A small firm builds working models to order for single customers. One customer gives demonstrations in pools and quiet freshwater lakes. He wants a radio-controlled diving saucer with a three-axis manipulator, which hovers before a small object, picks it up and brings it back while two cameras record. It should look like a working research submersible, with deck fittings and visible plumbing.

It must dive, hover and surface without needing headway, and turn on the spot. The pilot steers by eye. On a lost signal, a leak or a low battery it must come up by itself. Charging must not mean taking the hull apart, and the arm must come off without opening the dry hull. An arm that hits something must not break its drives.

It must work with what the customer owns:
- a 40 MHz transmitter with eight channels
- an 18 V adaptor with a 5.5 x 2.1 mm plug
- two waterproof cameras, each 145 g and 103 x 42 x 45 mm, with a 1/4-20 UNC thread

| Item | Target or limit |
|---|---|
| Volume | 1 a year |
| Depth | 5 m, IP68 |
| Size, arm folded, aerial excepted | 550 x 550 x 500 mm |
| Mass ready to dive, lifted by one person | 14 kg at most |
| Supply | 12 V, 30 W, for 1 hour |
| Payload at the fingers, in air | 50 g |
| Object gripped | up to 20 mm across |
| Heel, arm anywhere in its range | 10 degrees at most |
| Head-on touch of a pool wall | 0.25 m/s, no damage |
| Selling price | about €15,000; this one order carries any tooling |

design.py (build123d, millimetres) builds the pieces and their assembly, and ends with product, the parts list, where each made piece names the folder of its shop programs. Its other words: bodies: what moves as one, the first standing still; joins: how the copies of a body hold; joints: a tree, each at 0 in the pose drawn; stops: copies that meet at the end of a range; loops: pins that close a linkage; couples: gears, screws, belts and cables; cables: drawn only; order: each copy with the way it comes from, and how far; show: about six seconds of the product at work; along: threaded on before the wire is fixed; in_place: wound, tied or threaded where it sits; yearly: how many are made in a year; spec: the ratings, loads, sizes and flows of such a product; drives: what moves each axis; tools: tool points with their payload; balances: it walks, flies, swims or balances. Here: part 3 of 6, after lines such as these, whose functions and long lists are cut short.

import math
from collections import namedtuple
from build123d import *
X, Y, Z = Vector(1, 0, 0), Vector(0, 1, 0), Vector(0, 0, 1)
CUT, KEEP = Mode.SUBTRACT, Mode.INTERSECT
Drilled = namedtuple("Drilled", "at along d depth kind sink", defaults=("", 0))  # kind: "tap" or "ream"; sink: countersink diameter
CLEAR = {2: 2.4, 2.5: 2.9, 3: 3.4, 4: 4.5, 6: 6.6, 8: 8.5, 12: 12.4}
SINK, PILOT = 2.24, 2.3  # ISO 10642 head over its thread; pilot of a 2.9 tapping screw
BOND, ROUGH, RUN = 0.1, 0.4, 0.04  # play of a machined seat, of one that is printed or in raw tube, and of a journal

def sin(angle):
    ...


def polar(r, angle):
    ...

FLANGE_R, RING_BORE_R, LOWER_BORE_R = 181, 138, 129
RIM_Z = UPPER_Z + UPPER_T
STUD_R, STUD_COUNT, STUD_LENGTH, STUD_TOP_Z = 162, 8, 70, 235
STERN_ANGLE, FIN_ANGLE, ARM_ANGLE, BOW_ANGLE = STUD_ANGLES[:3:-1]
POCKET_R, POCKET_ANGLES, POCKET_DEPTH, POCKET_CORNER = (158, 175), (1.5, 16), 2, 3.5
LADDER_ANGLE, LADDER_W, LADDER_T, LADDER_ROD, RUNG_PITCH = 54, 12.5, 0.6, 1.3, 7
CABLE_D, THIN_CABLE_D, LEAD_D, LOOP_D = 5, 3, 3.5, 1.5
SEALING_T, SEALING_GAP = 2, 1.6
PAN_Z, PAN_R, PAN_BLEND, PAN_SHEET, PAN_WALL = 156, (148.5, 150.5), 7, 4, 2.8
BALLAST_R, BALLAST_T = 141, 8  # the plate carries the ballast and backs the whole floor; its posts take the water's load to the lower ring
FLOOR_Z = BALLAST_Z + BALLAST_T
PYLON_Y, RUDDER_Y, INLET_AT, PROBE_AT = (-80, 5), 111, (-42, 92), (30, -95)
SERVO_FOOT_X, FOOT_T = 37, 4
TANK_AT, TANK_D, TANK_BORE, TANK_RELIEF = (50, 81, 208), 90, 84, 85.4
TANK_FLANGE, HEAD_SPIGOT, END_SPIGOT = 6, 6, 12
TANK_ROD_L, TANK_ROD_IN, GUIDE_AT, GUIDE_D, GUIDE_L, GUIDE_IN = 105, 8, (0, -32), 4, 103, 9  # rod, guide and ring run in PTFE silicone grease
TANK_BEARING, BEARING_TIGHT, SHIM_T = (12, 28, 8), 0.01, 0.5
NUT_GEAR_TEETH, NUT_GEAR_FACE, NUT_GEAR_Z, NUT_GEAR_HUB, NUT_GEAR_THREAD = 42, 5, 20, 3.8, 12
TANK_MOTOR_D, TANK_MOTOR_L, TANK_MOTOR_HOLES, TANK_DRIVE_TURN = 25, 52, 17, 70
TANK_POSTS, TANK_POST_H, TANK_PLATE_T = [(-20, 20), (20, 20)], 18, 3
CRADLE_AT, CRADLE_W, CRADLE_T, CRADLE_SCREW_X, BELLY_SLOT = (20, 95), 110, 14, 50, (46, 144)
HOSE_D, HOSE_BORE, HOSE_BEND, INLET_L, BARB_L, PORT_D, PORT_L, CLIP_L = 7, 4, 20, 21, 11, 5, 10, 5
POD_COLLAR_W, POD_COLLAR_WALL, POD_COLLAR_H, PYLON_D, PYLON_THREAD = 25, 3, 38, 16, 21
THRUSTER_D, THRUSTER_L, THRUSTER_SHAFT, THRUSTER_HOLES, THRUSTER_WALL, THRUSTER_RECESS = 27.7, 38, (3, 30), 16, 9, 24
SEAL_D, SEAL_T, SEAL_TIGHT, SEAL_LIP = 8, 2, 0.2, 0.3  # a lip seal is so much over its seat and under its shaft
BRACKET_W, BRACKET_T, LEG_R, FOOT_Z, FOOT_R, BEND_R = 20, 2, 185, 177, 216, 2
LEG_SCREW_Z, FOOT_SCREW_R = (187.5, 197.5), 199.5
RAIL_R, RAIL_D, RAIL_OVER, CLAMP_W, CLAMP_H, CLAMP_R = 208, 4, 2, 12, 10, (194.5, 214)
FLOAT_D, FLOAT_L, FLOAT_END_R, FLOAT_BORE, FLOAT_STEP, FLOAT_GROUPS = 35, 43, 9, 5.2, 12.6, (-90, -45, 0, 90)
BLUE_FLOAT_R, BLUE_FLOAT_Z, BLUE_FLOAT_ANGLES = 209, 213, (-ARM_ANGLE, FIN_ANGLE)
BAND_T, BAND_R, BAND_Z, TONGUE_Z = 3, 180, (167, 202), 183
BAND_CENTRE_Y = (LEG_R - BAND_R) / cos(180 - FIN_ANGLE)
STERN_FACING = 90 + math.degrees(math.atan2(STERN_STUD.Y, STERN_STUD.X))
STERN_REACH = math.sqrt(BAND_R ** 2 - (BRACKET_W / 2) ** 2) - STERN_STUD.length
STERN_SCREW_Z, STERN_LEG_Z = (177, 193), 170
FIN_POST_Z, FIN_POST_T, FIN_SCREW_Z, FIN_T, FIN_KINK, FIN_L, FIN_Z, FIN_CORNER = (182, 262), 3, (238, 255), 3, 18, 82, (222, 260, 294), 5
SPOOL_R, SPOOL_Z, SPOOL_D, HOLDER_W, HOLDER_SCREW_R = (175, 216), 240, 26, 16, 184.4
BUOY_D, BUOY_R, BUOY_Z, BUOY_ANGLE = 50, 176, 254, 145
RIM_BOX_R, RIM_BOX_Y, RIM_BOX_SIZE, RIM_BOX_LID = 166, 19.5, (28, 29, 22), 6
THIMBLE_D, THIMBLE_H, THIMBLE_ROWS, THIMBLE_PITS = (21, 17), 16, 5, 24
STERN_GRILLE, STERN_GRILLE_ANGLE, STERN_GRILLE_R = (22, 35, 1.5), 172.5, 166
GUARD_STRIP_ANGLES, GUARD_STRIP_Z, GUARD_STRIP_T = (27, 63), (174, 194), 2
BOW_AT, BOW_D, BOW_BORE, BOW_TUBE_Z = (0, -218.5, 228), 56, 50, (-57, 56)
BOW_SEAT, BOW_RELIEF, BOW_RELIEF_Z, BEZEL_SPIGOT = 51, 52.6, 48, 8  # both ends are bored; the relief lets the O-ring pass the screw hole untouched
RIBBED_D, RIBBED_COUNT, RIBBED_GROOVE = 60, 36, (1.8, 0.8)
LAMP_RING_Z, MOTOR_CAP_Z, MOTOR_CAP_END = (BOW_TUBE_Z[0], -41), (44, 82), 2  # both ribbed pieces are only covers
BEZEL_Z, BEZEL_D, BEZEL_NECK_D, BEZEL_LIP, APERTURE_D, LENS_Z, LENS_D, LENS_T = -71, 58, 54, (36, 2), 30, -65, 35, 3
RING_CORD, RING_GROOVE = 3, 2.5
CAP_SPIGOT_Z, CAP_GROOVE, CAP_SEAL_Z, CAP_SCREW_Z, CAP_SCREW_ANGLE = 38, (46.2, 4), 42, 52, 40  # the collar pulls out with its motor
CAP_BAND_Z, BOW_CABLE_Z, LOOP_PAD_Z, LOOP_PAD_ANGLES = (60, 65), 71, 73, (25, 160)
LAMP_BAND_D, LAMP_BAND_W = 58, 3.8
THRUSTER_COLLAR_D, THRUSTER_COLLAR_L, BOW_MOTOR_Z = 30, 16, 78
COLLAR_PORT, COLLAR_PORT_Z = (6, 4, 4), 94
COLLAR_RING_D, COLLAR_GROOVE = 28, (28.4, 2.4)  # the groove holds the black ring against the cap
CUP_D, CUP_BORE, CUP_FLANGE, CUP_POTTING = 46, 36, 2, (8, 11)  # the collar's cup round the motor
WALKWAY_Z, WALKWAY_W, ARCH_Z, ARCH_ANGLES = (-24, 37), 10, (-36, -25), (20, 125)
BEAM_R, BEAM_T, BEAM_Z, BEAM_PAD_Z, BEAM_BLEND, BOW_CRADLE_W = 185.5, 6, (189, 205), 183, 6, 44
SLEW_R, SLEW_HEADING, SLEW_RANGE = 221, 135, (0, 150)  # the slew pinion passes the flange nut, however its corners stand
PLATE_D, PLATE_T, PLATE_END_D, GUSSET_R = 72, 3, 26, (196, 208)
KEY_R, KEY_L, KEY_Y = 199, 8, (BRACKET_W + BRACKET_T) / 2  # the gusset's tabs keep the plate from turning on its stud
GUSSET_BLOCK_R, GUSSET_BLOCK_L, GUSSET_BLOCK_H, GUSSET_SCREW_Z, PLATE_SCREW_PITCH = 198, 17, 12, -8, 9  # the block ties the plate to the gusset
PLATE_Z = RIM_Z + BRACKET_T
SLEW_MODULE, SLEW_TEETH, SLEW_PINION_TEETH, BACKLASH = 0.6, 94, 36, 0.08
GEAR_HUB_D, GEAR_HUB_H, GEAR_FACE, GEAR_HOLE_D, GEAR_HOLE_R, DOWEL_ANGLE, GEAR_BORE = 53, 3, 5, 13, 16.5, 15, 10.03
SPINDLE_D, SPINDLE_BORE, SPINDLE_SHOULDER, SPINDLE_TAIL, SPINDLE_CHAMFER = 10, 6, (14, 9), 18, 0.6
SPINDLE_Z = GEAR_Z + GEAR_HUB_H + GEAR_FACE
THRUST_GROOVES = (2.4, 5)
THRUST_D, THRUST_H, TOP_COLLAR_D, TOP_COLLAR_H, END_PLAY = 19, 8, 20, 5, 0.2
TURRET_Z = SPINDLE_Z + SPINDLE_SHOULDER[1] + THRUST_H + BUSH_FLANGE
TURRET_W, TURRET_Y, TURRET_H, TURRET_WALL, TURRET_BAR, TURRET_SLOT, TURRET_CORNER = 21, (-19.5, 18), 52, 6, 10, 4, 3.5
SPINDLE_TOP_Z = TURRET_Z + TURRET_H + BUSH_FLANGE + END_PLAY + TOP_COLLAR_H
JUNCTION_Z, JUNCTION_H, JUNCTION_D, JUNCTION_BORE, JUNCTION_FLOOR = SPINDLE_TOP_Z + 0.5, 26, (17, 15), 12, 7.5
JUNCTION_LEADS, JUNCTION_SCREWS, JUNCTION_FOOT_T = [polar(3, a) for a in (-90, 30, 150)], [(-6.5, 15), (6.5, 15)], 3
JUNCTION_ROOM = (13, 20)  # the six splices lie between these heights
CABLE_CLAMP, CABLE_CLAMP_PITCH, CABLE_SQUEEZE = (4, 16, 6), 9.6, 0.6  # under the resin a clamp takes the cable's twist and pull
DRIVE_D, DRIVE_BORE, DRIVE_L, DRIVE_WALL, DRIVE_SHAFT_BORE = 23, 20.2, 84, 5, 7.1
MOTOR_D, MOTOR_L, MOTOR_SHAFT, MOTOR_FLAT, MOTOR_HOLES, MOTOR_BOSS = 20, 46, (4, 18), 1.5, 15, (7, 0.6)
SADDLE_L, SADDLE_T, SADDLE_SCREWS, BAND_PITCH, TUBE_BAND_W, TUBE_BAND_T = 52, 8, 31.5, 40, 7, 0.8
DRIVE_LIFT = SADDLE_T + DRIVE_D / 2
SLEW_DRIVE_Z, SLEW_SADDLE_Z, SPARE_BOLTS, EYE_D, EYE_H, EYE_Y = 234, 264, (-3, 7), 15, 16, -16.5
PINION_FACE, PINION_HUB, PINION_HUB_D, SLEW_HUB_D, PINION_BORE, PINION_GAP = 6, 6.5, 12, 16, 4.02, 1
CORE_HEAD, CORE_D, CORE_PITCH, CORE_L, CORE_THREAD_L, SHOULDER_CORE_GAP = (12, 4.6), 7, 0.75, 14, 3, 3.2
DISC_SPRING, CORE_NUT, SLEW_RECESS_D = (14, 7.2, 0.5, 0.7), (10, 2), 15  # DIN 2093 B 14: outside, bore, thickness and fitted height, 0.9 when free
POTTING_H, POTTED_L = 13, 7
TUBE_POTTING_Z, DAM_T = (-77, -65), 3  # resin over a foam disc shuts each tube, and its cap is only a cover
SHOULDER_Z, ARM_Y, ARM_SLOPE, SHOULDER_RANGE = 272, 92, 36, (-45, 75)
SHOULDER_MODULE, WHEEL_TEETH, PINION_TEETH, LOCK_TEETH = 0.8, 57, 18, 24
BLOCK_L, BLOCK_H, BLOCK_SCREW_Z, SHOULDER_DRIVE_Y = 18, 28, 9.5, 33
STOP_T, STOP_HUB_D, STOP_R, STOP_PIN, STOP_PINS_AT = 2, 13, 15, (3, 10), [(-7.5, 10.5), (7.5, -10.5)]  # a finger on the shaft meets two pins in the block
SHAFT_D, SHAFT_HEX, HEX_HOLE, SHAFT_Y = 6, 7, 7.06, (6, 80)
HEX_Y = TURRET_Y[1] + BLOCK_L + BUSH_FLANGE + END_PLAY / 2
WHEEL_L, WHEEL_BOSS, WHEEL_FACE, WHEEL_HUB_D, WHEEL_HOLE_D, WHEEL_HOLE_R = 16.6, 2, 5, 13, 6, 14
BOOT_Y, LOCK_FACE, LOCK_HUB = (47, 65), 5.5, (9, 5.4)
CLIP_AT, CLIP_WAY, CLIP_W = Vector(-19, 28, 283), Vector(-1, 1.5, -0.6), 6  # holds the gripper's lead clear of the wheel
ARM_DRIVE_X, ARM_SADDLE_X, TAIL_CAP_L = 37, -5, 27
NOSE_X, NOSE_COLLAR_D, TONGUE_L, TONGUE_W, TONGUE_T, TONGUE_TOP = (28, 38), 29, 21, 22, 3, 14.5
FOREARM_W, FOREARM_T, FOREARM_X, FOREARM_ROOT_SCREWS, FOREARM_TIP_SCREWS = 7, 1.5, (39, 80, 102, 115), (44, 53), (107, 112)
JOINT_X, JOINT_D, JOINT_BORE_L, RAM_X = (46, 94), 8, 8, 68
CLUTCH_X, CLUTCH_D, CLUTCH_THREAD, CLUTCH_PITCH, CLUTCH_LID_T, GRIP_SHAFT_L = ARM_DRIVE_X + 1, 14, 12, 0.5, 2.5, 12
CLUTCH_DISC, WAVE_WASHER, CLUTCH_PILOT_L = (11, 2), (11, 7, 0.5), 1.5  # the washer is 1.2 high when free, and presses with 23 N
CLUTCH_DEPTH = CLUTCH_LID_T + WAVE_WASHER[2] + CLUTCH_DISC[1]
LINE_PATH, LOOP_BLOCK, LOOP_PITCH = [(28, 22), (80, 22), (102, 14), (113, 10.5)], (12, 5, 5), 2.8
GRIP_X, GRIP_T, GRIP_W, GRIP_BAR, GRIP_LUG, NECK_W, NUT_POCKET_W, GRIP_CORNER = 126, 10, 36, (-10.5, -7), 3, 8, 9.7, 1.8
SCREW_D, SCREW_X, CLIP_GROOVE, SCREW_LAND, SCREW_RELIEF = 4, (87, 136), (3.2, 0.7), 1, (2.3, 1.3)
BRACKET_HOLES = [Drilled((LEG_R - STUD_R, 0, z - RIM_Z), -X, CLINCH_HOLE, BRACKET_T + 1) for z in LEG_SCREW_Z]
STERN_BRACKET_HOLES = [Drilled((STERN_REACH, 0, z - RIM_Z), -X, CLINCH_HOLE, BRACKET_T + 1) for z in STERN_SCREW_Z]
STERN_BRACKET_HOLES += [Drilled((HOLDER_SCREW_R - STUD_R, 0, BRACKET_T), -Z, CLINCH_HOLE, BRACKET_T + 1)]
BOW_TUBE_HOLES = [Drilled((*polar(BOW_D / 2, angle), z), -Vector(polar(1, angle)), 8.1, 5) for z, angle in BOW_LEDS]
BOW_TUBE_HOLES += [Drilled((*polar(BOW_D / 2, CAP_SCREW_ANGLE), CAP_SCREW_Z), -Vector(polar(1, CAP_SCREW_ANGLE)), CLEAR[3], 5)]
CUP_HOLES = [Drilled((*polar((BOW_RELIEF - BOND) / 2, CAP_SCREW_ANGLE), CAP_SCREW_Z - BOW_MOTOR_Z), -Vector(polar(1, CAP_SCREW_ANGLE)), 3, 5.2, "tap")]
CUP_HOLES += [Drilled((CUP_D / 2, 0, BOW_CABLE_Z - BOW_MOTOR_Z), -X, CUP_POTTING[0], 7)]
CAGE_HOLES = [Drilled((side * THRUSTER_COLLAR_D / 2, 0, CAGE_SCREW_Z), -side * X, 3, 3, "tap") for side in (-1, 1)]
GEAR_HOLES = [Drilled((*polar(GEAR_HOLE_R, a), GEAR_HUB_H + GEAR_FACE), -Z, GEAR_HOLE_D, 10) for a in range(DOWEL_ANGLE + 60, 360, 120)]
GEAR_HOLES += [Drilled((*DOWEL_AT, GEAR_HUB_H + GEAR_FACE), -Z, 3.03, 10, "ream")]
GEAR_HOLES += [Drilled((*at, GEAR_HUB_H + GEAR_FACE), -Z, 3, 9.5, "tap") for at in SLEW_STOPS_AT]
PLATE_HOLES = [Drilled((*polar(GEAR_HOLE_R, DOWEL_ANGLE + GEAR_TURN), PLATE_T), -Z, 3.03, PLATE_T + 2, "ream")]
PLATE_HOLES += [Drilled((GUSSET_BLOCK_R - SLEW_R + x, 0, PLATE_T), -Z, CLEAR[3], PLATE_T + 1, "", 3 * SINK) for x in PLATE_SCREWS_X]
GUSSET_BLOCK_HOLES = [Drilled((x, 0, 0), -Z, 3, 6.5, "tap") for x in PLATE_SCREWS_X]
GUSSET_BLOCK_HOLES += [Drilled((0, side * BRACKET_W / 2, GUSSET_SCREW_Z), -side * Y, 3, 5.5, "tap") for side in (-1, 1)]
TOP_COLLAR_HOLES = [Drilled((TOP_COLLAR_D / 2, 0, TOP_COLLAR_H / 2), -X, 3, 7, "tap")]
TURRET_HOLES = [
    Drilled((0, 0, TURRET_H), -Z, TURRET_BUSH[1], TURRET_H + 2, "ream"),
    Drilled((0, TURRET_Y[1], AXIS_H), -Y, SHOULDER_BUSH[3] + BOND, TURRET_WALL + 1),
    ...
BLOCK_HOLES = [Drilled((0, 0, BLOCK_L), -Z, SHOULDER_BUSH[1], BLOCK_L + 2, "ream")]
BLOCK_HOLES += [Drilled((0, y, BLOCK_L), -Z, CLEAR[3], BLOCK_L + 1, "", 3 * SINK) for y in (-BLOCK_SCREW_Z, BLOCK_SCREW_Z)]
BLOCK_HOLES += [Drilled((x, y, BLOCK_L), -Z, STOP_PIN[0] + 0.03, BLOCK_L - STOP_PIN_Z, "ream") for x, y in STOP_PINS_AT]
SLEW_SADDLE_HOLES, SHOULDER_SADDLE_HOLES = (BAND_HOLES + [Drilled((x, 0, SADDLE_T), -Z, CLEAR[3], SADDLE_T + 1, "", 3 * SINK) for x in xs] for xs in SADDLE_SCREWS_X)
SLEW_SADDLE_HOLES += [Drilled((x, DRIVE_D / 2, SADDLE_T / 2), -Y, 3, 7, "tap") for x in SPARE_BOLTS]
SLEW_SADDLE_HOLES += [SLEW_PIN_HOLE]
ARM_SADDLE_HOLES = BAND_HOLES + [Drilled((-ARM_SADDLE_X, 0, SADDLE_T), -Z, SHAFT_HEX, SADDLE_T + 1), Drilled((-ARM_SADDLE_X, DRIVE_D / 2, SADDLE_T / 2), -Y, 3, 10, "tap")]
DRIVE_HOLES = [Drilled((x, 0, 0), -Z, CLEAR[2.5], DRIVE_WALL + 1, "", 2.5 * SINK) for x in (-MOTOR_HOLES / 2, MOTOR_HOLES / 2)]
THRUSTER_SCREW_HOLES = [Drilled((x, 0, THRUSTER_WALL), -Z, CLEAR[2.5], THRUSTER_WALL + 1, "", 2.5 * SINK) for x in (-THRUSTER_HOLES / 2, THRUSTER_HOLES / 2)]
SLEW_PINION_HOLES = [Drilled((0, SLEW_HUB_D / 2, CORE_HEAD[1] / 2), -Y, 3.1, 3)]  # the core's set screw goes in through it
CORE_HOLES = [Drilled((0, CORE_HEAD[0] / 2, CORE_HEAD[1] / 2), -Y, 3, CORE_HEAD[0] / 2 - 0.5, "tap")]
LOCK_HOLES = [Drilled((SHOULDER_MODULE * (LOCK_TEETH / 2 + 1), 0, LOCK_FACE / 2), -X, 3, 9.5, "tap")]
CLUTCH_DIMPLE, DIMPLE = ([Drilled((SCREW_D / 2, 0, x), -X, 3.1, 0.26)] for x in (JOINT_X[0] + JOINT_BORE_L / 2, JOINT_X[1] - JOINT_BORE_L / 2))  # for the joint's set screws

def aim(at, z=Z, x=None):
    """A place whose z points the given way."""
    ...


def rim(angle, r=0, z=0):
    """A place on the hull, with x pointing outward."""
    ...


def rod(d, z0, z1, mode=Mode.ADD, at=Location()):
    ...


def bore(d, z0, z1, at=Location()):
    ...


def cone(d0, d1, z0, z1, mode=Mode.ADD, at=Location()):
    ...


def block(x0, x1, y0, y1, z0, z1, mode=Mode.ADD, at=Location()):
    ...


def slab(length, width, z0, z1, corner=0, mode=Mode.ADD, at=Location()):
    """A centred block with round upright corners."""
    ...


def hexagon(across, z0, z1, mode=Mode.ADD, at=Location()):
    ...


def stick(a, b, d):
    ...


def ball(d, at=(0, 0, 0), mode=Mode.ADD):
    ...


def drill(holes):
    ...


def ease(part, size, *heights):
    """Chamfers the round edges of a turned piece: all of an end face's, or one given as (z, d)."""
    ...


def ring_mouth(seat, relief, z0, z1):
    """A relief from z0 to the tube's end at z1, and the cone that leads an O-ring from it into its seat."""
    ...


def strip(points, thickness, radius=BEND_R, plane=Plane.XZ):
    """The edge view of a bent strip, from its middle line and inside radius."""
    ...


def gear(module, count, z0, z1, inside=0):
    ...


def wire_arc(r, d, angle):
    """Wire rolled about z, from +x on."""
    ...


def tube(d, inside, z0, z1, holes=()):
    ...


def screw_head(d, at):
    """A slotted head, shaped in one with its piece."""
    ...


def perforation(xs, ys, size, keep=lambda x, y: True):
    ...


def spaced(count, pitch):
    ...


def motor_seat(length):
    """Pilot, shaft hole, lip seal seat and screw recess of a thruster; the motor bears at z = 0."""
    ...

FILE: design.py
def make_guide_rod():
    return tube(GUIDE_D, 0, 0, GUIDE_L)


def make_nut_gear():
    """z = 0 is the bearing's inner face."""
    inside, _, width = TANK_BEARING
    with BuildPart() as part:
        rod(inside + BEARING_TIGHT, -NUT_GEAR_HUB, width)
        rod(inside + 2.6, width, NUT_GEAR_Z)
        add(tube(inside + 1, 10, -SHIM_T - 1.3, -SHIM_T), mode=CUT)  # DIN 6799 10
        gear(SHOULDER_MODULE, NUT_GEAR_TEETH, NUT_GEAR_Z, NUT_GEAR_Z + NUT_GEAR_FACE)
        bore(6, -NUT_GEAR_HUB, NUT_GEAR_Z + NUT_GEAR_FACE)
        bore(CLEAR[6], NUT_GEAR_THREAD - NUT_GEAR_HUB, NUT_GEAR_Z + NUT_GEAR_FACE)
        ease(part, 0.3, (-NUT_GEAR_HUB, inside + BEARING_TIGHT))
    return part.part


TANK_CENTRES = SHOULDER_MODULE * (NUT_GEAR_TEETH + PINION_TEETH) / 2


def make_tank_plate():
    with BuildPart() as part:
        with BuildSketch():
            with Locations((0, TANK_CENTRES)):
                RectangleRounded(2 * TANK_POSTS[1][0] + 11, TANK_MOTOR_D, 5)
            with Locations(TANK_POSTS):
                Circle(CLEAR[3] / 2, mode=CUT)
            with Locations((0, TANK_CENTRES)):
                Circle(MOTOR_BOSS[0] / 2 + BOND, mode=CUT)
                with GridLocations(TANK_MOTOR_HOLES, 0, 2, 1):
                    Circle(CLEAR[3] / 2, mode=CUT)
        extrude(amount=TANK_PLATE_T)
    return part.part


def make_tank_cradle():
    """Two cheeks, joined by a web that hangs in the ballast plate's slot."""
    lift = TANK_AT[2] - FLOOR_Z
    with BuildPart() as part:
        slab(CRADLE_W, CRADLE_T, 0, FOOT_T, 2)
        slab(TANK_D - 6, CRADLE_T, FOOT_T, lift - 15)
        slab(BELLY_SLOT[0] - 1, CRADLE_T, 1.5 - BALLAST_T, 0)
        bore(TANK_D + 2 * BOND, -CRADLE_T, CRADLE_T, aim((0, 0, lift), Y))
        for x in (-CRADLE_SCREW_X, CRADLE_SCREW_X):
            bore(CLEAR[4], 0, FOOT_T, Pos(x, 0))
    return part.part


ELBOW_OUT = INLET_AT[1] - TANK_AT[1] - TANK_FLANGE


def make_hose_elbow():
    with BuildPart() as part:
        rod(PORT_D, -PORT_L, 0)
        slab(10, 10, 0, ELBOW_OUT + 4, 1.5)
        side = aim((0, 0, ELBOW_OUT), X)
        rod(HOSE_BORE + 0.5, 0, 5 + BARB_L, at=side)
        bore(3, 0, 5 + BARB_L, side)
        bore(3, -PORT_L, ELBOW_OUT + 1.6)
    return part.part


INLET_Z = PAN_Z - SEALING_GAP
PYLON_TOP_Z = INLET_Z + PYLON_THREAD
HOSE_RISE, HOSE_REACH = TANK_AT[2] - INLET_Z - INLET_L - 1, TANK_AT[0] - INLET_AT[0] - 6


def make_hose():
    """From the inlet's barb up and across to the tank."""
    with BuildPart() as part:
        with BuildLine() as path:
            FilletPolyline((0, 0, 0), (0, 0, HOSE_RISE), (HOSE_REACH, 0, HOSE_RISE), radius=HOSE_BEND)
        with BuildSketch():
            Circle(HOSE_D / 2)
            Circle(HOSE_BORE / 2, mode=CUT)
        sweep(path=path.wire())
    return part.part


def make_hose_clip():
    with BuildPart() as part:
        add(tube(HOSE_D + 1, HOSE_D - 0.2, 0, CLIP_L))
        slab(3, 2.5, 0, CLIP_L, at=Pos(0, HOSE_D / 2 + 1.4))
    return part.part


def make_tank_sensor():
    """A reed switch that sits on the cylinder; x runs along it."""
    with BuildPart() as part:
        slab(14, 6, -1, 4, 1)
        bore(TANK_D + BOND, -10, 10, aim((0, 0, -TANK_D / 2), X))
    return part.part

# Rim fittings; a bracket's origin is its stud, on the flange

def stud_tab(path):
    """A bracket of this edge view, with a round end and a hole for the stud."""
    extrude(strip(path, BRACKET_T), BRACKET_W / 2, both=True)
    with BuildSketch() as plan:
        with Locations((path[0][0] + 50, 0)):
            SlotOverall(100, BRACKET_W)
        Circle(CLEAR[8] / 2, mode=CUT)
    extrude(plan.sketch, 60, both=True, mode=KEEP)


TAB_START = (-BRACKET_W / 2 - 1, BRACKET_T / 2)


def make_rim_bracket():
    leg, foot = LEG_R - STUD_R - BRACKET_T / 2, FOOT_Z - RIM_Z - BRACKET_T / 2
    with BuildPart() as part:
        stud_tab([TAB_START, (leg, BRACKET_T / 2), (leg, foot), (FOOT_R - STUD_R, foot)])
        bore(CLEAR[3], foot - 2, foot + 2, Pos(FOOT_SCREW_R - STUD_R, 0))
        drill(BRACKET_HOLES)
    return part.part


def make_stern_bracket():
    leg = STERN_REACH - BRACKET_T / 2
    with BuildPart() as part:
        stud_tab([TAB_START, (leg, BRACKET_T / 2), (leg, STERN_LEG_Z - RIM_Z)])
        drill(STERN_BRACKET_HOLES)
    return part.part


def make_rail(start, end):
    return wire_arc(RAIL_R, RAIL_D, end - start + 2 * RAIL_OVER)


def rail_clamp():
    """It stands on its heel and on the rail, so that the screw squeezes; its origin lies on the bracket's foot, under the rail."""
    slab(CLAMP_R[1] - CLAMP_R[0], CLAMP_W, 0, CLAMP_H, 2, at=Pos(sum(CLAMP_R) / 2 - RAIL_R, 0))
    slab(RAIL_D + 0.4, CLAMP_W, 0, RAIL_D, mode=CUT)
    block(CLAMP_R[0] + 2 - RAIL_R, CLAMP_R[1] - RAIL_R, -CLAMP_W, CLAMP_W, 0, 0.5, CUT)
    bore(PILOT, 0, CLAMP_H - 1.2, Pos(FOOT_SCREW_R - RAIL_R, 0))


def make_rail_clamp():
    with BuildPart() as part:
        rail_clamp()
    return part.part


def make_float_post():
    seat = Pos(BLUE_FLOAT_R - RAIL_R, 0, BLUE_FLOAT_Z - FOOT_Z)
    with BuildPart() as part:
        rail_clamp()
        slab(12, CLAMP_W, CLAMP_H, seat.position.Z - FLOAT_D / 2 + 3, 2, at=Pos(-1, 0))
        add(seat * aim((0, 0, 0), Y) * barrel(BOND), mode=CUT)
    return part.part


def barrel(grow=0):
    r, half = FLOAT_D / 2 + grow, FLOAT_L / 2 + grow
    with BuildPart() as part:
        with BuildSketch(Plane.XZ) as section:
            with BuildLine():
                ThreePointArc((r - 4, -half), (r, 0), (r - 4, half))
                Polyline((r - 4, half), (0, half), (0, -half), (r - 4, -half))
            make_face()
            fillet(section.vertices().filter_by(lambda v: v.X > 1), FLOAT_END_R)
        revolve()
    return part.part


def make_float():
    with BuildPart() as part:
        add(barrel())
        bore(FLOAT_BORE, -FLOAT_L / 2, FLOAT_L / 2)
        add(tube(FLOAT_D + 1, FLOAT_D - 0.6, -0.25, 0.25), mode=CUT)  # the mould's seam
    return part.part


BAND_TAIL = BAND_CENTRE_Y * sin(FIN_ANGLE)
BAND_HOLES_AT = [rim(side * FIN_ANGLE, BAND_R + BAND_T, z - BAND_Z[0]) * Pos(0, -side * BAND_TAIL) for side in (-1, 1) for z in LEG_SCREW_Z]
BAND_HOLES_AT += [rim(side * STERN_FACING, BAND_R + BAND_T, z - BAND_Z[0]) for side in (-1, 1) for z in STERN_SCREW_Z]
STERN_BAND_HOLES = [Drilled(tuple(at.position), -at.x_axis.direction, CLEAR[3], BAND_T + 1) for at in BAND_HOLES_AT]


def make_stern_band():
    """Its origin is the centre of its arc."""
    height, tail = BAND_Z[1] - BAND_Z[0], BAND_TAIL + BRACKET_W / 2
    with BuildPart() as part:
        with BuildSketch(Plane.XZ.rotated((0, 0, FIN_ANGLE - 90))), Locations((BAND_R, 0)):
            Rectangle(BAND_T, height, align=Align.MIN)
        revolve(revolution_arc=360 - 2 * FIN_ANGLE)
        for side in (-1, 1):
            block(0, BAND_T, 0, -side * tail, TONGUE_Z - BAND_Z[0], height, at=rim(side * FIN_ANGLE, BAND_R))
            block(0, BAND_T, 0, -side * (BAND_TAIL - BRACKET_W / 2 - 1), 0, height, at=rim(side * FIN_ANGLE, BAND_R))
        drill(STERN_BAND_HOLES)
    return part.part


def make_fin_post():
    with BuildPart() as part:
        with BuildSketch():
            with Locations((0, sum(FIN_POST_Z) / 2 - FIN_POST_Z[0])):
                RectangleRounded(BRACKET_W, FIN_POST_Z[1] - FIN_POST_Z[0], 2)
            for d, heights in ((3, LEG_SCREW_Z), (4, FIN_SCREW_Z)):
                with Locations([(0, z - FIN_POST_Z[0]) for z in heights]):
                    Circle(CLEAR[d] / 2, mode=CUT)
        extrude(amount=FIN_POST_T)
    return part.part


def make_port_fin():
    """x points outward and y aft; its origin is on the post's inner face."""
    knee, (shoulder, top) = BRACKET_W / 2 + 4, (z - FIN_Z[0] for z in FIN_Z[1:])
    blade = Pos(-FIN_T / 2, knee) * Rot(0, 0, -FIN_KINK)
    tip = (blade * Pos(0, FIN_L - knee)).position
    with BuildPart() as part:
        extrude(strip([(-FIN_T / 2, -BRACKET_W / 2), (-FIN_T / 2, knee), (tip.X, tip.Y)], FIN_T, 10, Plane.XY), top, dir=Z)
        block(-20, 20, -40, 4, FIN_POST_Z[1] + 2 - FIN_Z[0], top, CUT, blade)
        with BuildSketch(blade * Plane.YZ.location):
            Polygon((4, 0), (FIN_L - knee, 0), (FIN_L - knee, shoulder), align=None)
        extrude(amount=FIN_T, both=True, mode=CUT)
        across = part.edges().filter_by(lambda e: abs(e.length - FIN_T) < 0.01)
        fillet(across.filter_by(lambda e: e.center().Z > top - 1 or e.center().Y > tip.Y - 1), FIN_CORNER)
        for z in FIN_SCREW_Z:
            bore(CLEAR[4], 0, FIN_T, aim((0, 0, z - FIN_Z[0]), -X))
    return part.part


def make_starboard_fin():
    with BuildPart() as part:
        add(mirror(make_port_fin(), Plane.XZ, mode=Mode.PRIVATE))
    return part.part


SPOOL_H = SPOOL_Z - RIM_Z - BRACKET_T
HOLDER_L = SPOOL_R[1] - SPOOL_R[0]


def make_spool_holder():
    t, top = BRACKET_T, SPOOL_H + HOLDER_W / 2
    with BuildPart() as part:
        extrude(strip([(t / 2, top), (t / 2, t / 2), (HOLDER_L - t / 2, t / 2), (HOLDER_L - t / 2, top)], t), HOLDER_W / 2, both=True)
        with BuildSketch(Plane.YZ):
            RectangleRounded(HOLDER_W, 2 * top, 6)
            with Locations((0, SPOOL_H)):
                Circle(CLEAR[4] / 2, mode=CUT)
        extrude(amount=HOLDER_L, mode=KEEP)
        bore(CLEAR[3], 0, t, Pos(HOLDER_SCREW_R - SPOOL_R[0], 0))
    return part.part


def make_spool():
    length = HOLDER_L - 2 * BRACKET_T
    with BuildPart() as part:
        rod(8, 0, length)
        for z in (1, length - 4):
            rod(SPOOL_D, z, z + 3)
        rod(SPOOL_D - 3, 4, length - 4)
        for z in spaced(10, 3):
            rod(SPOOL_D - 1.6, length / 2 + z - 1, length / 2 + z + 1)
        bore(4.2, 0, length)
    return part.part

def make_buoy():
    with BuildPart() as part:
        ball(BUOY_D)
    return part.part


BUOY_SEAT_R = sum(POCKET_R) / 2


def make_buoy_seat():
    lift = BUOY_Z - RIM_Z + POCKET_DEPTH
    with BuildPart() as part:
        slab(13, 14, 0, 4, 2)
        for y in (-5, 5):
            slab(13, 3, 4, lift - 17, at=Pos(0, y))
        stick((0, -7, 10), (0, 7, 10), 4)
        ball(BUOY_D + 2 * BOND, (BUOY_R - BUOY_SEAT_R, 0, lift), CUT)
    return part.part


def rim_box():
    length, width, height = RIM_BOX_SIZE
    slab(length, width, 0, height, 3)
    slab(length + 3, width + 3, height, height + RIM_BOX_LID, 2)
    slab(length - 4, width - 4, 0, height + RIM_BOX_LID - 2, 1, CUT)
    for at in (aim((length / 2, 0, height / 2), X), aim((0, width / 2, height / 2), Y)):
        rod(13, 0, 1.5, at=at)
        for turn in (45, -45):
            slab(10, 1.6, 1.5, 2.7, at=at * Rot(0, 0, turn))


RIM_BOX_TOP = RIM_BOX_SIZE[2] + RIM_BOX_LID


def make_vent_box():
    with BuildPart() as part:
        rim_box()
    return part.part


def make_filter_box():
    with BuildPart() as part:
        rim_box()
        rod(26, RIM_BOX_TOP, RIM_BOX_TOP + 2)
        cone(*THIMBLE_D, RIM_BOX_TOP + 2, RIM_BOX_TOP + 2 + THIMBLE_H)
        fillet(part.edges().sort_by(Axis.Z)[-1], 3)
        rows = [(k / 2, 2 + 2.3 * k) for k in range(THIMBLE_ROWS)]
        with Locations([rim(360 * (k + shift) / THIMBLE_PITS, (THIMBLE_D[0] + (THIMBLE_D[1] - THIMBLE_D[0]) * z / THIMBLE_H) / 2, RIM_BOX_TOP + 2 + z) for shift, z in rows for k in range(THIMBLE_PITS)]):
            Box(1.2, 1.3, 1.3, mode=CUT)
        for y in (-9, 9):
            screw_head(3.6, aim((RIM_BOX_SIZE[0] / 2, y, 3), X))
        bore(13, RIM_BOX_TOP - 2, RIM_BOX_TOP + 15)
    return part.part


def make_vent():
    with BuildPart() as part:
        slab(17, 25, 0, 5, 1.5)
        extrude([Pos(0, 0, 5) * hole for hole in perforation(spaced(3, 4.5), spaced(5, 4.5), 3)], -3, mode=CUT)
    return part.part


def make_stern_grille():
    length, width, thickness = STERN_GRILLE
    with BuildPart() as part:
        with BuildSketch():
            Rectangle(length, width)
            add(perforation(spaced(5, 4), spaced(8, 4), 2.4), mode=CUT)
        extrude(amount=thickness)
    return part.part


def make_guard_strip():
    with BuildPart() as part:
        with BuildSketch(Plane.XZ), Locations((FLANGE_R + BOND, 0)):
            Rectangle(GUARD_STRIP_T, GUARD_STRIP_Z[1] - GUARD_STRIP_Z[0], align=Align.MIN)
        revolve(revolution_arc=GUARD_STRIP_ANGLES[1] - GUARD_STRIP_ANGLES[0])
    return part.part


# Bow cylinder

def make_bow_cradle():
    """In the hull's coordinates. Its beam twists and springs back when the cylinder meets a wall."""
    span = BOW_ANGLE - math.degrees(math.atan((BRACKET_W / 2 - 1) / BEAM_R))
    back, front, low = -LEG_R - BOW_AT[1], -BEAM_R - BEAM_T - 0.5 - BOW_AT[1], sum(BEAM_Z) / 2 - BOW_AT[2]
    with BuildPart() as part:
        with BuildSketch(Plane.XZ.rotated((0, 0, -90 - span))), Locations((BEAM_R, BEAM_Z[0])):
            Rectangle(BEAM_T, BEAM_Z[1] - BEAM_Z[0], align=Align.MIN)
        revolve(revolution_arc=2 * span)
        for angle in (-BOW_ANGLE, BOW_ANGLE):
            block(0, BEAM_T, -BRACKET_W / 2, BRACKET_W / 2, BEAM_PAD_Z, BEAM_Z[1], at=rim(angle, LEG_R))
            for z in LEG_SCREW_Z:
                bore(CLEAR[3], 0, BEAM_T, rim(angle, LEG_R, z) * Rot(0, 90, 0))
        with BuildSketch(aim(BOW_AT, X, Y)):
            Polygon((front, low), (back, low), (back, 8), (24, 8), (15, -20), (15, -25), align=None)
            Circle(BOW_D / 2 + BOND, mode=CUT)
        extrude(amount=BOW_CRADLE_W / 2, both=True)
        fillet(part.edges().filter_by(lambda e: abs(abs(e.center().X) - BOW_CRADLE_W / 2) < 0.01 and abs(e.center().Z - BEAM_Z[1]) < 0.01), BEAM_BLEND)
    return part.part


def make_bow_tube():
    z0, z1 = BOW_TUBE_Z
    with BuildPart() as part:
        add(tube(BOW_D, BOW_BORE, z0, z1))
        bore(BOW_SEAT, z0, z0 + BEZEL_SPIGOT + 1)
        bore(BOW_SEAT, CAP_SPIGOT_Z - 1, z1)
        ring_mouth(BOW_SEAT, BOW_RELIEF, BOW_RELIEF_Z, z1)
        ease(part, 0.4, (z0, BOW_SEAT), (z1, BOW_RELIEF))
        drill(BOW_TUBE_HOLES)
    return part.part


def ribbed(z0, z1):
    with BuildSketch(Plane.XY.offset(z0)) as outline:
        Circle(RIBBED_D / 2)
        with PolarLocations(RIBBED_D / 2, RIBBED_COUNT, 180 / RIBBED_COUNT):
            Rectangle(2 * RIBBED_GROOVE[1], RIBBED_GROOVE[0], mode=CUT)
    extrude(outline.sketch, z1 - z0)


def make_lamp_ring():
    with BuildPart() as part:
        ribbed(*LAMP_RING_Z)
        bore(BOW_D + ROUGH, *LAMP_RING_Z)
    return part.part


def make_lamp_band():
    return tube(LAMP_BAND_D, BOW_D + ROUGH, 0, LAMP_BAND_W)


def make_bezel():
    shoulder, end, lip = LAMP_RING_Z[0] - RING_GROOVE, BOW_TUBE_Z[0] + BEZEL_SPIGOT, BEZEL_Z - BEZEL_LIP[1]
    with BuildPart() as part:
        with BuildSketch(Plane.XZ):
            with BuildLine():
                RadiusArc((BEZEL_LIP[0] / 2, BEZEL_Z), (BEZEL_D / 2, shoulder - 1), -24)
                Polyline((BEZEL_D / 2, shoulder - 1), (BEZEL_D / 2, shoulder), (0, shoulder), (0, BEZEL_Z), (BEZEL_LIP[0] / 2, BEZEL_Z))
            make_face()
        revolve()
        rod(BEZEL_NECK_D, shoulder, LAMP_RING_Z[0])
        rod(BOW_SEAT - BOND, BOW_TUBE_Z[0], end)
        rod(BEZEL_LIP[0], lip, BEZEL_Z)
        bore(APERTURE_D, lip, LENS_Z)
        bore(LENS_D + 0.2, LENS_Z, end)
        ease(part, 2, (lip, APERTURE_D))
        ease(part, 0.5, end)
    return part.part


def make_lens():
    return tube(LENS_D, 0, 0, LENS_T)


def make_spot_lamp():
    """MR11."""
    with BuildPart() as part:
        rod(35, 0, 3)
        cone(35, 13, 3, 22)
        slab(12, 7, 22, 30)
        cone(31, 9, 0, 17, CUT)
    return part.part


CAP_SCREW = Rot(0, 0, CAP_SCREW_ANGLE) * aim((RIBBED_D / 2, 0, CAP_SCREW_Z), X)
LOOP_PADS = [Rot(0, 0, a) * aim((RIBBED_D / 2 + 0.5, 0, LOOP_PAD_Z), X, Z) for a in LOOP_PAD_ANGLES]


def make_motor_cap():
    z0, z1 = MOTOR_CAP_Z
    with BuildPart() as part:
        ribbed(z0, z1)
        for at in LOOP_PADS:
            slab(*LOOP_BLOCK[:2], -2, 0, at=at)
        for angle in (45, 135, 250):
            slab(9, 3, z1, z1 + 1.5, at=Rot(0, 0, angle) * Pos(23, 0))
        bore(BOW_D + ROUGH, z0, BOW_TUBE_Z[1] + CUP_FLANGE + ROUGH)
        bore(CUP_D + ROUGH, z0, z1 - MOTOR_CAP_END)
        bore(THRUSTER_COLLAR_D + ROUGH, z0, z1)
        bore(CLEAR[3], -3, 0, CAP_SCREW)
        bore(CUP_POTTING[0] + 2 * ROUGH, 0, RIBBED_D, aim((0, 0, BOW_CABLE_Z), X))
    return part.part


def make_cap_band():
    return tube(RIBBED_D + 2.6, RIBBED_D + ROUGH, *CAP_BAND_Z)


def make_thruster_collar():
    """Closes the bow tube and carries the motor, which bears at z = 0."""
    groove_d, groove_w = CAP_GROOVE
    mouth, ring, step, flange, cap = (z - BOW_MOTOR_Z for z in (CAP_SPIGOT_Z, CAP_SEAL_Z, BOW_RELIEF_Z + 0.5, BOW_TUBE_Z[1], MOTOR_CAP_Z[1]))
    with BuildPart() as part:
        rod(BOW_SEAT - BOND, mouth, step)
        rod(BOW_RELIEF - BOND, step, flange)
        rod(BOW_D, flange, flange + CUP_FLANGE)
        rod(CUP_D, flange, cap - MOTOR_CAP_END)
        rod(THRUSTER_COLLAR_D, 0, cap + THRUSTER_COLLAR_L)
        add(tube(BOW_SEAT, groove_d, ring - groove_w / 2, ring + groove_w / 2), mode=CUT)
        add(tube(CUP_D, COLLAR_GROOVE[0], cap, cap + COLLAR_GROOVE[1]), mode=CUT)
        bore(CUP_BORE, mouth, 0)
        motor_seat(cap + THRUSTER_COLLAR_L)
        ease(part, 0.4, mouth, (THRUSTER_WALL, SEAL_D), cap + THRUSTER_COLLAR_L)
        drill(THRUSTER_SCREW_HOLES + CUP_HOLES + CAGE_HOLES)
    return part.part


def make_bow_led():
    with BuildPart() as part:
        rod(11, 0, 2.4)
        fillet(part.edges().sort_by(Axis.Z)[-1], 2)
        rod(8, -5, 0)
        add(tube(6.6, 5, 1.8, 2.4), mode=CUT)
    return part.part


def make_collar_port():
    """Two dummy hoses end in it; its origin is on the thruster collar's skin."""
    length, width, height = COLLAR_PORT
    with BuildPart() as part:
        slab(length, width, -1, height, 0.8)
        bore(THRUSTER_COLLAR_D + 2 * BOND, -width, width, aim((0, 0, -THRUSTER_COLLAR_D / 2), Y))
        for x in spaced(2, LOOP_PITCH):
            bore(LOOP_D + 0.2, 1.5, height, Pos(x, 0))
    return part.part


def make_walkway():
    top, (a0, a1), r = BOW_D / 2 + 1.6, ARCH_ANGLES, BOW_D / 2 + 3.5
    with BuildPart() as part:
        for x in (-WALKWAY_W / 2, WALKWAY_W / 2):
            block(x - 1, x + 1, top - 3, top, ARCH_Z[0], WALKWAY_Z[1])
        for z in range(WALKWAY_Z[0] + 3, WALKWAY_Z[1], 6):
            block(-WALKWAY_W / 2, WALKWAY_W / 2, top - 3, top - 0.2, z - 2, z + 2)
        for z in ARCH_Z:
            with BuildSketch(Plane.XZ.rotated((0, 0, a0))), Locations((r + LADDER_ROD / 2, z)):
                Rectangle(5, 2, align=(Align.MAX, Align.CENTER))
            revolve(revolution_arc=a1 - a0)
        for angle in range(a0 + 3, a1, 11):
            rod(LADDER_ROD - 0.3, *ARCH_Z, at=Pos(polar(r, angle)))
        bore(BOW_D + 3 * BOND, *BOW_TUBE_Z)
    return part.part


def make_loop_block():
    length, width, height = LOOP_BLOCK
    with BuildPart() as part:
        slab(length, width, 0, height, 0.8)
        for x in spaced(4, LOOP_PITCH):
            bore(LOOP_D + 0.2, 1.5, height, Pos(x, 0))
    return part.part


# Arm base and turret

def make_arm_plate():
    """Its origin is the slew axis."""
    with BuildPart() as part:
        with BuildSketch():
            span = SLEW_R - STUD_R
            lean = math.degrees(math.asin((PLATE_D - PLATE_END_D) / 2 / span))
            (x0, y0), (x1, y1) = polar(PLATE_D / 2, 90 + lean), polar(PLATE_END_D / 2, 90 + lean)
            Polygon((x0, -y0), (x0, y0), (x1 - span, y1), (x1 - span, -y1), align=None)
            Circle(PLATE_D / 2)
            Circle(SPINDLE_D / 2 + BOND, mode=CUT)
            with Locations((-span, 0)):
                Circle(PLATE_END_D / 2)
                Circle(CLEAR[8] / 2, mode=CUT)
            with Locations([(KEY_R - SLEW_R, y) for y in (-KEY_Y, KEY_Y)]):
                Rectangle(KEY_L + 2 * ROUGH, BRACKET_T + 2 * ROUGH, mode=CUT)
        extrude(amount=PLATE_T)
        drill(PLATE_HOLES)
    return part.part


def make_gusset():
    """Its origin is on the bracket's leg, under the arm plate."""
    t, side, low = BRACKET_T, KEY_Y, TONGUE_Z - PLATE_Z
    short, long, key_from, key_to = (r - LEG_R for r in (*GUSSET_R, KEY_R - KEY_L / 2, KEY_R + KEY_L / 2))
    key_top = PLATE_T - 0.5
    with BuildPart() as part:
        extrude(strip([(long + 1, -side), (t / 2, -side), (t / 2, side), (long + 1, side)], t, plane=Plane.XY), -low, dir=Z, both=True)
        with BuildSketch(Plane.XZ):
            Polygon((-1, low), (short, low), (long, -5), (long, 0), (key_to, 0), (key_to, key_top), (key_from, key_top), (key_from, 0), (-1, 0), align=None)
        extrude(amount=BRACKET_W, both=True, mode=KEEP)
        for z in LEG_SCREW_Z:
            bore(CLEAR[3], 0, t, aim((0, 0, z - PLATE_Z), X))
        bore(CLEAR[3], -BRACKET_W, BRACKET_W, aim((GUSSET_BLOCK_R - LEG_R, 0, GUSSET_SCREW_Z), Y))
    return part.part


def make_gusset_block():
    with BuildPart() as part:
        slab(GUSSET_BLOCK_L, BRACKET_W, -GUSSET_BLOCK_H, 0)
        drill(GUSSET_BLOCK_HOLES)
    return part.part


def make_slew_gear():
    top = GEAR_HUB_H + GEAR_FACE
    with BuildPart() as part:
        rod(GEAR_HUB_D, 0, top)
        bore(GEAR_BORE, 0, top)
        ease(part, 0.4, 0, (top, GEAR_BORE))
        drill(GEAR_HOLES)
        gear(SLEW_MODULE, SLEW_TEETH, GEAR_HUB_H, top, GEAR_HUB_D - 2)
    return part.part


def make_spindle():
    (shoulder_d, shoulder), top = SPINDLE_SHOULDER, SPINDLE_TOP_Z - SPINDLE_Z
    with BuildPart() as part:
        rod(SPINDLE_D, -SPINDLE_TAIL, 0)  # M10 x 1
        rod(SPINDLE_D - RUN, 0, top)
        rod(shoulder_d, 0, shoulder)
        bore(SPINDLE_BORE, -SPINDLE_TAIL, top)
        ease(part, SPINDLE_CHAMFER, -SPINDLE_TAIL, top)  # inside too, for the cable
    return part.part


def make_thrust_collar():
    with BuildPart() as part:
        rod(THRUST_D, 0, THRUST_H)
        bore(SPINDLE_D, 0, THRUST_H)
        ease(part, 0.5, 0, THRUST_H)
        for z in THRUST_GROOVES:
            add(tube(THRUST_D + 1, THRUST_D - 1.2, z, z + 0.6), mode=CUT)
    return part.part


def make_top_collar():
    with BuildPart() as part:
        rod(TOP_COLLAR_D, 0, TOP_COLLAR_H)
        bore(SPINDLE_D, 0, TOP_COLLAR_H)
        ease(part, 0.5, 0, TOP_COLLAR_H)
        drill(TOP_COLLAR_HOLES)
    return part.part


def clamp_screw_places(x):
    return [aim((x, y, CABLE_CLAMP[2] / 2), -X) for y in spaced(2, CABLE_CLAMP_PITCH)]


def make_junction():
    """A cup over the spindle's end, on a leg that stands on the turret; its base is one half of the cable's clamp."""
    foot, near, far = TURRET_Z + TURRET_H - JUNCTION_Z, TOP_COLLAR_D / 2 + 1, TURRET_Y[1]
    with BuildPart() as part:
        cone(*JUNCTION_D, 0, JUNCTION_H)
        fillet(part.edges().sort_by(Axis.Z)[-1], 0.8)
        block(-TURRET_W / 2, TURRET_W / 2, near, far, foot, foot + JUNCTION_FOOT_T)
        with BuildSketch(Plane.YZ):
            Polygon((near, foot), (far, foot), (far, 0), (0, JUNCTION_H - 3), (0, 0), (near, 0), align=None)
        extrude(amount=2.5, both=True)
        bore(JUNCTION_BORE, JUNCTION_FLOOR, JUNCTION_H)
        bore(CABLE_D + 2 * BOND, CABLE_CLAMP[2], JUNCTION_FLOOR)
        bore(CABLE_D - CABLE_SQUEEZE, 0, CABLE_CLAMP[2])
        slab(JUNCTION_D[0], JUNCTION_D[0] + ROUGH, 0, CABLE_CLAMP[2] + ROUGH / 2, mode=CUT, at=Pos(-JUNCTION_D[0] / 2, 0))
        for at in clamp_screw_places(0):
            bore(PILOT, -JUNCTION_D[0], 0, at)
        for at in JUNCTION_SCREWS:
            bore(CLEAR[3], foot, foot + JUNCTION_FOOT_T, Pos(at))
    return part.part


def make_cable_clamp():
    """Drawn shut, it squeezes the cable's jacket."""
    thickness, width, height = CABLE_CLAMP
    with BuildPart() as part:
        block(-thickness, 0, -width / 2, width / 2, 0, height)
        bore(CABLE_D - CABLE_SQUEEZE, 0, height)
        for at in clamp_screw_places(0):
            bore(CLEAR[3], 0, thickness, at)
    return part.part


def make_junction_gel():
    with BuildPart() as part:
        rod(JUNCTION_BORE - RUN, JUNCTION_FLOOR, JUNCTION_H)
        bore(CABLE_D, 0, JUNCTION_ROOM[0])
        for at in JUNCTION_LEADS:
            bore(LEAD_D, JUNCTION_ROOM[1], JUNCTION_H, Pos(at))
    return part.part


def turret_outline():
    y0, y1 = TURRET_Y
    with BuildSketch(Plane.YZ) as outline, Locations(((y0 + y1) / 2, TURRET_H / 2)):
        RectangleRounded(y1 - y0, TURRET_H, 1)
        RectangleRounded(y1 - y0 - 2 * TURRET_WALL, TURRET_H - 2 * TURRET_BAR, TURRET_CORNER, mode=CUT)
        with GridLocations(0, TURRET_H - TURRET_BAR, 1, 2):
            SlotOverall(y1 - y0 - 2 * TURRET_WALL - 5, TURRET_SLOT, mode=CUT)
    return outline.sketch


def make_turret():
    with BuildPart() as part:
        extrude(turret_outline(), TURRET_W / 2, both=True)
        drill(TURRET_HOLES)
    return part.part


def make_bearing_block():
    with BuildPart() as part:
        slab(TURRET_W, BLOCK_H, 0, BLOCK_L)
        drill(BLOCK_HOLES)
    return part.part


def saddle(holes):
    """x runs along the tube that it carries; z = 0 is its mounting face."""
    with BuildPart() as part:
        slab(SADDLE_L, DRIVE_D, 0, SADDLE_T)
        drill(holes)
    return part.part


def make_slew_saddle():
    return saddle(SLEW_SADDLE_HOLES)


def make_shoulder_saddle():
    return saddle(SHOULDER_SADDLE_HOLES)


def make_arm_saddle():
    with BuildPart() as part:
        add(saddle(ARM_SADDLE_HOLES))
        hexagon(HEX_HOLE, 0, SADDLE_T, CUT, Pos(-ARM_SADDLE_X, 0))
    return part.part


BAND_INSIDE, BAND_SCREW_Z = (DRIVE_D + RUN) / 2, SADDLE_T / 2 - DRIVE_LIFT


def make_tube_band():
    """Bonded to a drive tube and screwed to its saddle; its origin is on the tube's axis."""
    leg = DRIVE_LIFT - 0.4
    with BuildPart() as part:
        with BuildSketch(Plane.YZ):
            for r, mode in ((BAND_INSIDE + TUBE_BAND_T, Mode.ADD), (BAND_INSIDE, CUT)):
                Circle(r, mode=mode)
                Rectangle(2 * r, leg, align=(Align.CENTER, Align.MAX), mode=mode)
        extrude(amount=TUBE_BAND_W / 2, both=True)
        bore(CLEAR[3], -DRIVE_D, DRIVE_D, aim((0, 0, BAND_SCREW_Z), Y))
    return part.part


def make_drive_tube():
    """z = 0 is its closed end, where the shaft comes out."""
    with BuildPart() as part:
        rod(DRIVE_D, -DRIVE_L, 0)
        bore(DRIVE_BORE, -DRIVE_L, -DRIVE_WALL)
        bore(DRIVE_SHAFT_BORE, -DRIVE_WALL, 0)
        bore(SEAL_D, -SEAL_T, 0)
        ease(part, 0.3, 0, -DRIVE_L)
        drill(DRIVE_HOLES)
    return part.part


def make_potting_dam():
    return tube(DRIVE_BORE, LEAD_D, 0, DAM_T)


NOZZLE, NOZZLE_L = Rot(0, 50, 0), 19


def make_potting_cap():
    with BuildPart() as part:
        rod(DRIVE_D, 0, POTTING_H)
        fillet(part.edges().sort_by(Axis.Z)[-1], DRIVE_D / 2 - 1)
        cone(12, 8, 6, NOZZLE_L, at=NOZZLE)
        rod(DRIVE_BORE - ROUGH, -6, 0)
        bore(DRIVE_BORE - 4, -6, 1)
        cone(DRIVE_BORE - 4, 5, 1, 8, CUT)
        bore(LEAD_D + 1.5, 0, NOZZLE_L, NOZZLE)
    return part.part


def make_shoulder_cap():
    with BuildPart() as part:
        rod(DRIVE_D + 5, 0, 5)
        ease(part, 1.2, 0, 5)
        bore(DRIVE_D - 3, 0, 5)
        add(make_potting_cap())
    return part.part


def make_pinion(module, count, hub, holes):
    top = PINION_HUB + PINION_FACE
    with BuildPart() as part:
        rod(hub, 0, PINION_HUB)
        gear(module, count, PINION_HUB, top)
        bore(PINION_BORE, 0, top)
        ease(part, 0.3, 0)
        drill(holes)
    return part.part


CORE_SEAT_Z = CORE_HEAD[1] + PINION_FACE


def make_slew_pinion():
    """Its hub hides the core's head, and a recess the clutch's spring."""
    with BuildPart() as part:
        add(make_pinion(SLEW_MODULE, SLEW_PINION_TEETH, SLEW_HUB_D, SLEW_PINION_HOLES))
        bore(CORE_HEAD[0] + 2 * BOND, 0, CORE_HEAD[1])
        bore(CORE_D, 0, CORE_SEAT_Z)
        bore(SLEW_RECESS_D, CORE_SEAT_Z, PINION_HUB + PINION_FACE)
    return part.part


def make_shoulder_pinion():
    with BuildPart() as part:
        gear(SHOULDER_MODULE, PINION_TEETH, 0, PINION_FACE)
        bore(CORE_D, 0, PINION_FACE)
        ease(part, 0.3, (0, CORE_D))
    return part.part


def make_pinion_core():
    with BuildPart() as part:
        rod(CORE_HEAD[0], 0, CORE_HEAD[1])
        rod(CORE_D - RUN, CORE_HEAD[1], CORE_L)  # M7 x 0.75 at its end
        ease(part, 0.3, CORE_L)
        bore(PINION_BORE, 0, CORE_L)
        ease(part, 0.3, 0)
        drill(CORE_HOLES)
    return part.part


def make_disc_spring():
    """As fitted; its rim bears at z = 0."""
    outside, inside, thickness, height = DISC_SPRING
    with BuildPart() as part:
        with BuildSketch(Plane.XZ):
            Polygon((outside / 2, 0), (outside / 2, thickness), (inside / 2, height), (inside / 2, height - thickness), align=None)
        revolve()
    return part.part


def make_eye_bolt():
    with BuildPart() as part:
        rod(3, -4, EYE_H - EYE_D / 2 + 1)
        rod(6, 0, 2)
        rod(EYE_D, -2.5, 2.5, at=aim((0, 0, EYE_H), X))
        bore(EYE_D - 3.5, -2.5, 2.5, aim((0, 0, EYE_H), X))
    return part.part


# Shoulder; z runs along its axis from the slew axis

def make_shoulder_shaft():
    with BuildPart() as part:
        rod(SHAFT_D - RUN, SHAFT_Y[0], HEX_Y)
        hexagon(SHAFT_HEX, HEX_Y, SHAFT_Y[1])
        ease(part, 0.5, SHAFT_Y[0])
    return part.part


def make_stop_finger():
    """Its x points the way the arm does, its y down."""
    x, y = STOP_PINS_AT[0]
    pin, gap = math.degrees(math.atan2(y, -x)), math.degrees(math.asin(STOP_PIN[0] / 2 / math.hypot(x, y)))
    edges = (pin + 180 - gap - SHOULDER_RANGE[1], pin + gap - SHOULDER_RANGE[0])
    with BuildPart() as part:
        with BuildSketch():
            Circle(STOP_R)
            Polygon((0, 0), *(polar(2 * STOP_R, -a) for a in edges), align=None, mode=KEEP)
            Circle(STOP_HUB_D / 2)
            RegularPolygon((HEX_HOLE + BOND) / 2, 6, major_radius=False, mode=CUT)
        extrude(amount=STOP_T)
    return part.part


def make_wheel():
    with BuildPart() as part:
        rod(WHEEL_HUB_D, 0, WHEEL_L)
        ease(part, 0.5, (WHEEL_L, WHEEL_HUB_D))
        gear(SHOULDER_MODULE, WHEEL_TEETH, WHEEL_BOSS, WHEEL_BOSS + WHEEL_FACE)
        hexagon(HEX_HOLE, 0, WHEEL_L, CUT)
        drill(WHEEL_HOLES)
    return part.part


WHEEL_HOLES = [Drilled((*polar(WHEEL_HOLE_R, a), WHEEL_BOSS), Z, WHEEL_HOLE_D, WHEEL_FACE + 1) for a in range(30, 360, 60)]


def make_lock_gear():
    """Only a collar, which keeps the shaft in its bushes; nothing meshes with it."""
    with BuildPart() as part:
        gear(SHOULDER_MODULE, LOCK_TEETH, 0, LOCK_FACE)
        rod(LOCK_HUB[0], LOCK_FACE, LOCK_FACE + LOCK_HUB[1])
        bore(SHAFT_D, 0, LOCK_FACE + LOCK_HUB[1])
        ease(part, 0.3, (0, SHAFT_D), LOCK_FACE + LOCK_HUB[1])
        drill(LOCK_HOLES)
    return part.part


def make_lead_clip():
    """In the turret's coordinates."""
    with BuildPart() as part:
        block(-TURRET_W / 2 - 1.5, -TURRET_W / 2, CLIP_AT.Y - 4, CLIP_AT.Y + 7, CLIP_AT.Z - 9, CLIP_AT.Z + 2)
        block(CLIP_AT.X, -TURRET_W / 2, CLIP_AT.Y, CLIP_AT.Y + 3, CLIP_AT.Z - 3, CLIP_AT.Z + 1)
        rod(LEAD_D + 3.5, -CLIP_W / 2, CLIP_W / 2, at=aim(CLIP_AT, CLIP_WAY))
        bore(LEAD_D + 1, -CLIP_W, CLIP_W, aim(CLIP_AT, CLIP_WAY))
    return part.part


def make_boot():
    z0, z1 = BOOT_Y
    with BuildPart() as part:
        rod(WHEEL_HUB_D + 2, z0, z1)
        for z in (z0 + 3, z0 + 8):
            with Locations((0, 0, z)):
                Torus(WHEEL_HUB_D / 2 + 1, 2.2)
        bore(WHEEL_HUB_D - 0.2, z0, z1)
    return part.part


# Arm

ALONG = Rot(0, 90, 0)
TAIL_BORE, TAIL_BOOT_L, BOOT_NOZZLE, BOOT_NOZZLE_L = 10, 12, Pos(0, 0, 5) * Rot(0, -60, 0), 11


def make_tail_cap():
    with BuildPart() as part:
        rod(DRIVE_BORE - ROUGH, -6, 0)
        rod(DRIVE_D, 0, 11)
        rod(DRIVE_D + 5, 11, 17)
        ease(part, 1.5, (11, DRIVE_D + 5), (17, DRIVE_D + 5))
        rod(16, 17, TAIL_CAP_L)
        rod(7, -18, 18, at=aim((0, 0, 4), X))
        bore(TAIL_BORE, -6, TAIL_CAP_L)
    return part.part


def make_tail_boot():
    with BuildPart() as part:
        cone(16, 10, 0, TAIL_BOOT_L)
        fillet(part.edges().sort_by(Axis.Z)[-1], 2)
        rod(TAIL_BORE - ROUGH, -5, 0)
        cone(10, 7, 0, BOOT_NOZZLE_L, at=BOOT_NOZZLE)
        bore(TAIL_BORE - 3, -5, 4)
        ball(TAIL_BORE - 3, BOOT_NOZZLE.position, CUT)
        bore(LEAD_D + 1.5, 0, BOOT_NOZZLE_L, BOOT_NOZZLE)
    return part.part


def make_nose_collar():
    x0, x1 = NOSE_X
    with BuildPart() as part:
        rod(NOSE_COLLAR_D - 1, x0, x1, at=ALONG)
        for z in (-TONGUE_TOP, TONGUE_TOP - TONGUE_T):
            with BuildSketch(Plane.XY.offset(z)) as tongue:
                with Locations((x0, 0)):
                    Rectangle(x1 - x0 + TONGUE_L, TONGUE_W, align=(Align.MIN, Align.CENTER))
                fillet(tongue.vertices().group_by(Axis.X)[-1], 9)
                with Locations([(x, 0) for x in FOREARM_ROOT_SCREWS]):
                    Circle(CLEAR[3] / 2, mode=CUT)
                with Locations([(x1 + 4, y) for y in (-7.5, 7.5)]):
                    Circle(1.6, mode=CUT)
            extrude(amount=TONGUE_T)
        block(x0, x1, -TONGUE_W / 2, TONGUE_W / 2, -TONGUE_TOP, TONGUE_TOP)
        for turn in (0, 180):
            inside = Rot(turn, 0, 0) * Pos(0, 0, TONGUE_TOP - TONGUE_T)
            block(x1, FOREARM_ROOT_SCREWS[1] + 4.5, -4.5, 4.5, -1.6, 0, at=inside)
            for x in FOREARM_ROOT_SCREWS:
                hexagon(5.5 + ROUGH, -1.6, 0, CUT, inside * Pos(x, 0))  # for an ISO 4032 M3 nut
        bore(DRIVE_D + ROUGH, x0, ARM_DRIVE_X, ALONG)
        bore(DRIVE_D - 2, x0, x1, ALONG)
    return part.part


FOREARM_PATH = list(zip(FOREARM_X, [z + FOREARM_T / 2 for z in (TONGUE_TOP, TONGUE_TOP, GRIP_T / 2, GRIP_T / 2)]))


def make_forearm_strap():
    with BuildPart() as part:
        extrude(strip(FOREARM_PATH, FOREARM_T), FOREARM_W / 2, both=True)
        for d, xs in ((3, FOREARM_ROOT_SCREWS), (2, FOREARM_TIP_SCREWS)):
            for x in xs:
                bore(CLEAR[d], 0, 2 * TONGUE_TOP, Pos(x, 0))
    return part.part

def make_clutch_cup():
    """z runs along the arm, from the shoulder axis; its stub goes into the universal joint."""
    floor = CLUTCH_X + CLUTCH_DEPTH
    with BuildPart() as part:
        rod(CLUTCH_D, CLUTCH_X, JOINT_X[0])
        rod(SCREW_D, JOINT_X[0], JOINT_X[0] + JOINT_BORE_L - 0.5)
        ease(part, 0.3, CLUTCH_X, (JOINT_X[0], CLUTCH_D), JOINT_X[0] + JOINT_BORE_L - 0.5)
        bore(CLUTCH_THREAD - CLUTCH_PITCH, CLUTCH_X, floor)
        bore(CLUTCH_THREAD, CLUTCH_X, floor - 3 * CLUTCH_PITCH)
        bore(MOTOR_SHAFT[0] + BOND, floor, floor + CLUTCH_PILOT_L)
        drill(CLUTCH_DIMPLE)
    return part.part
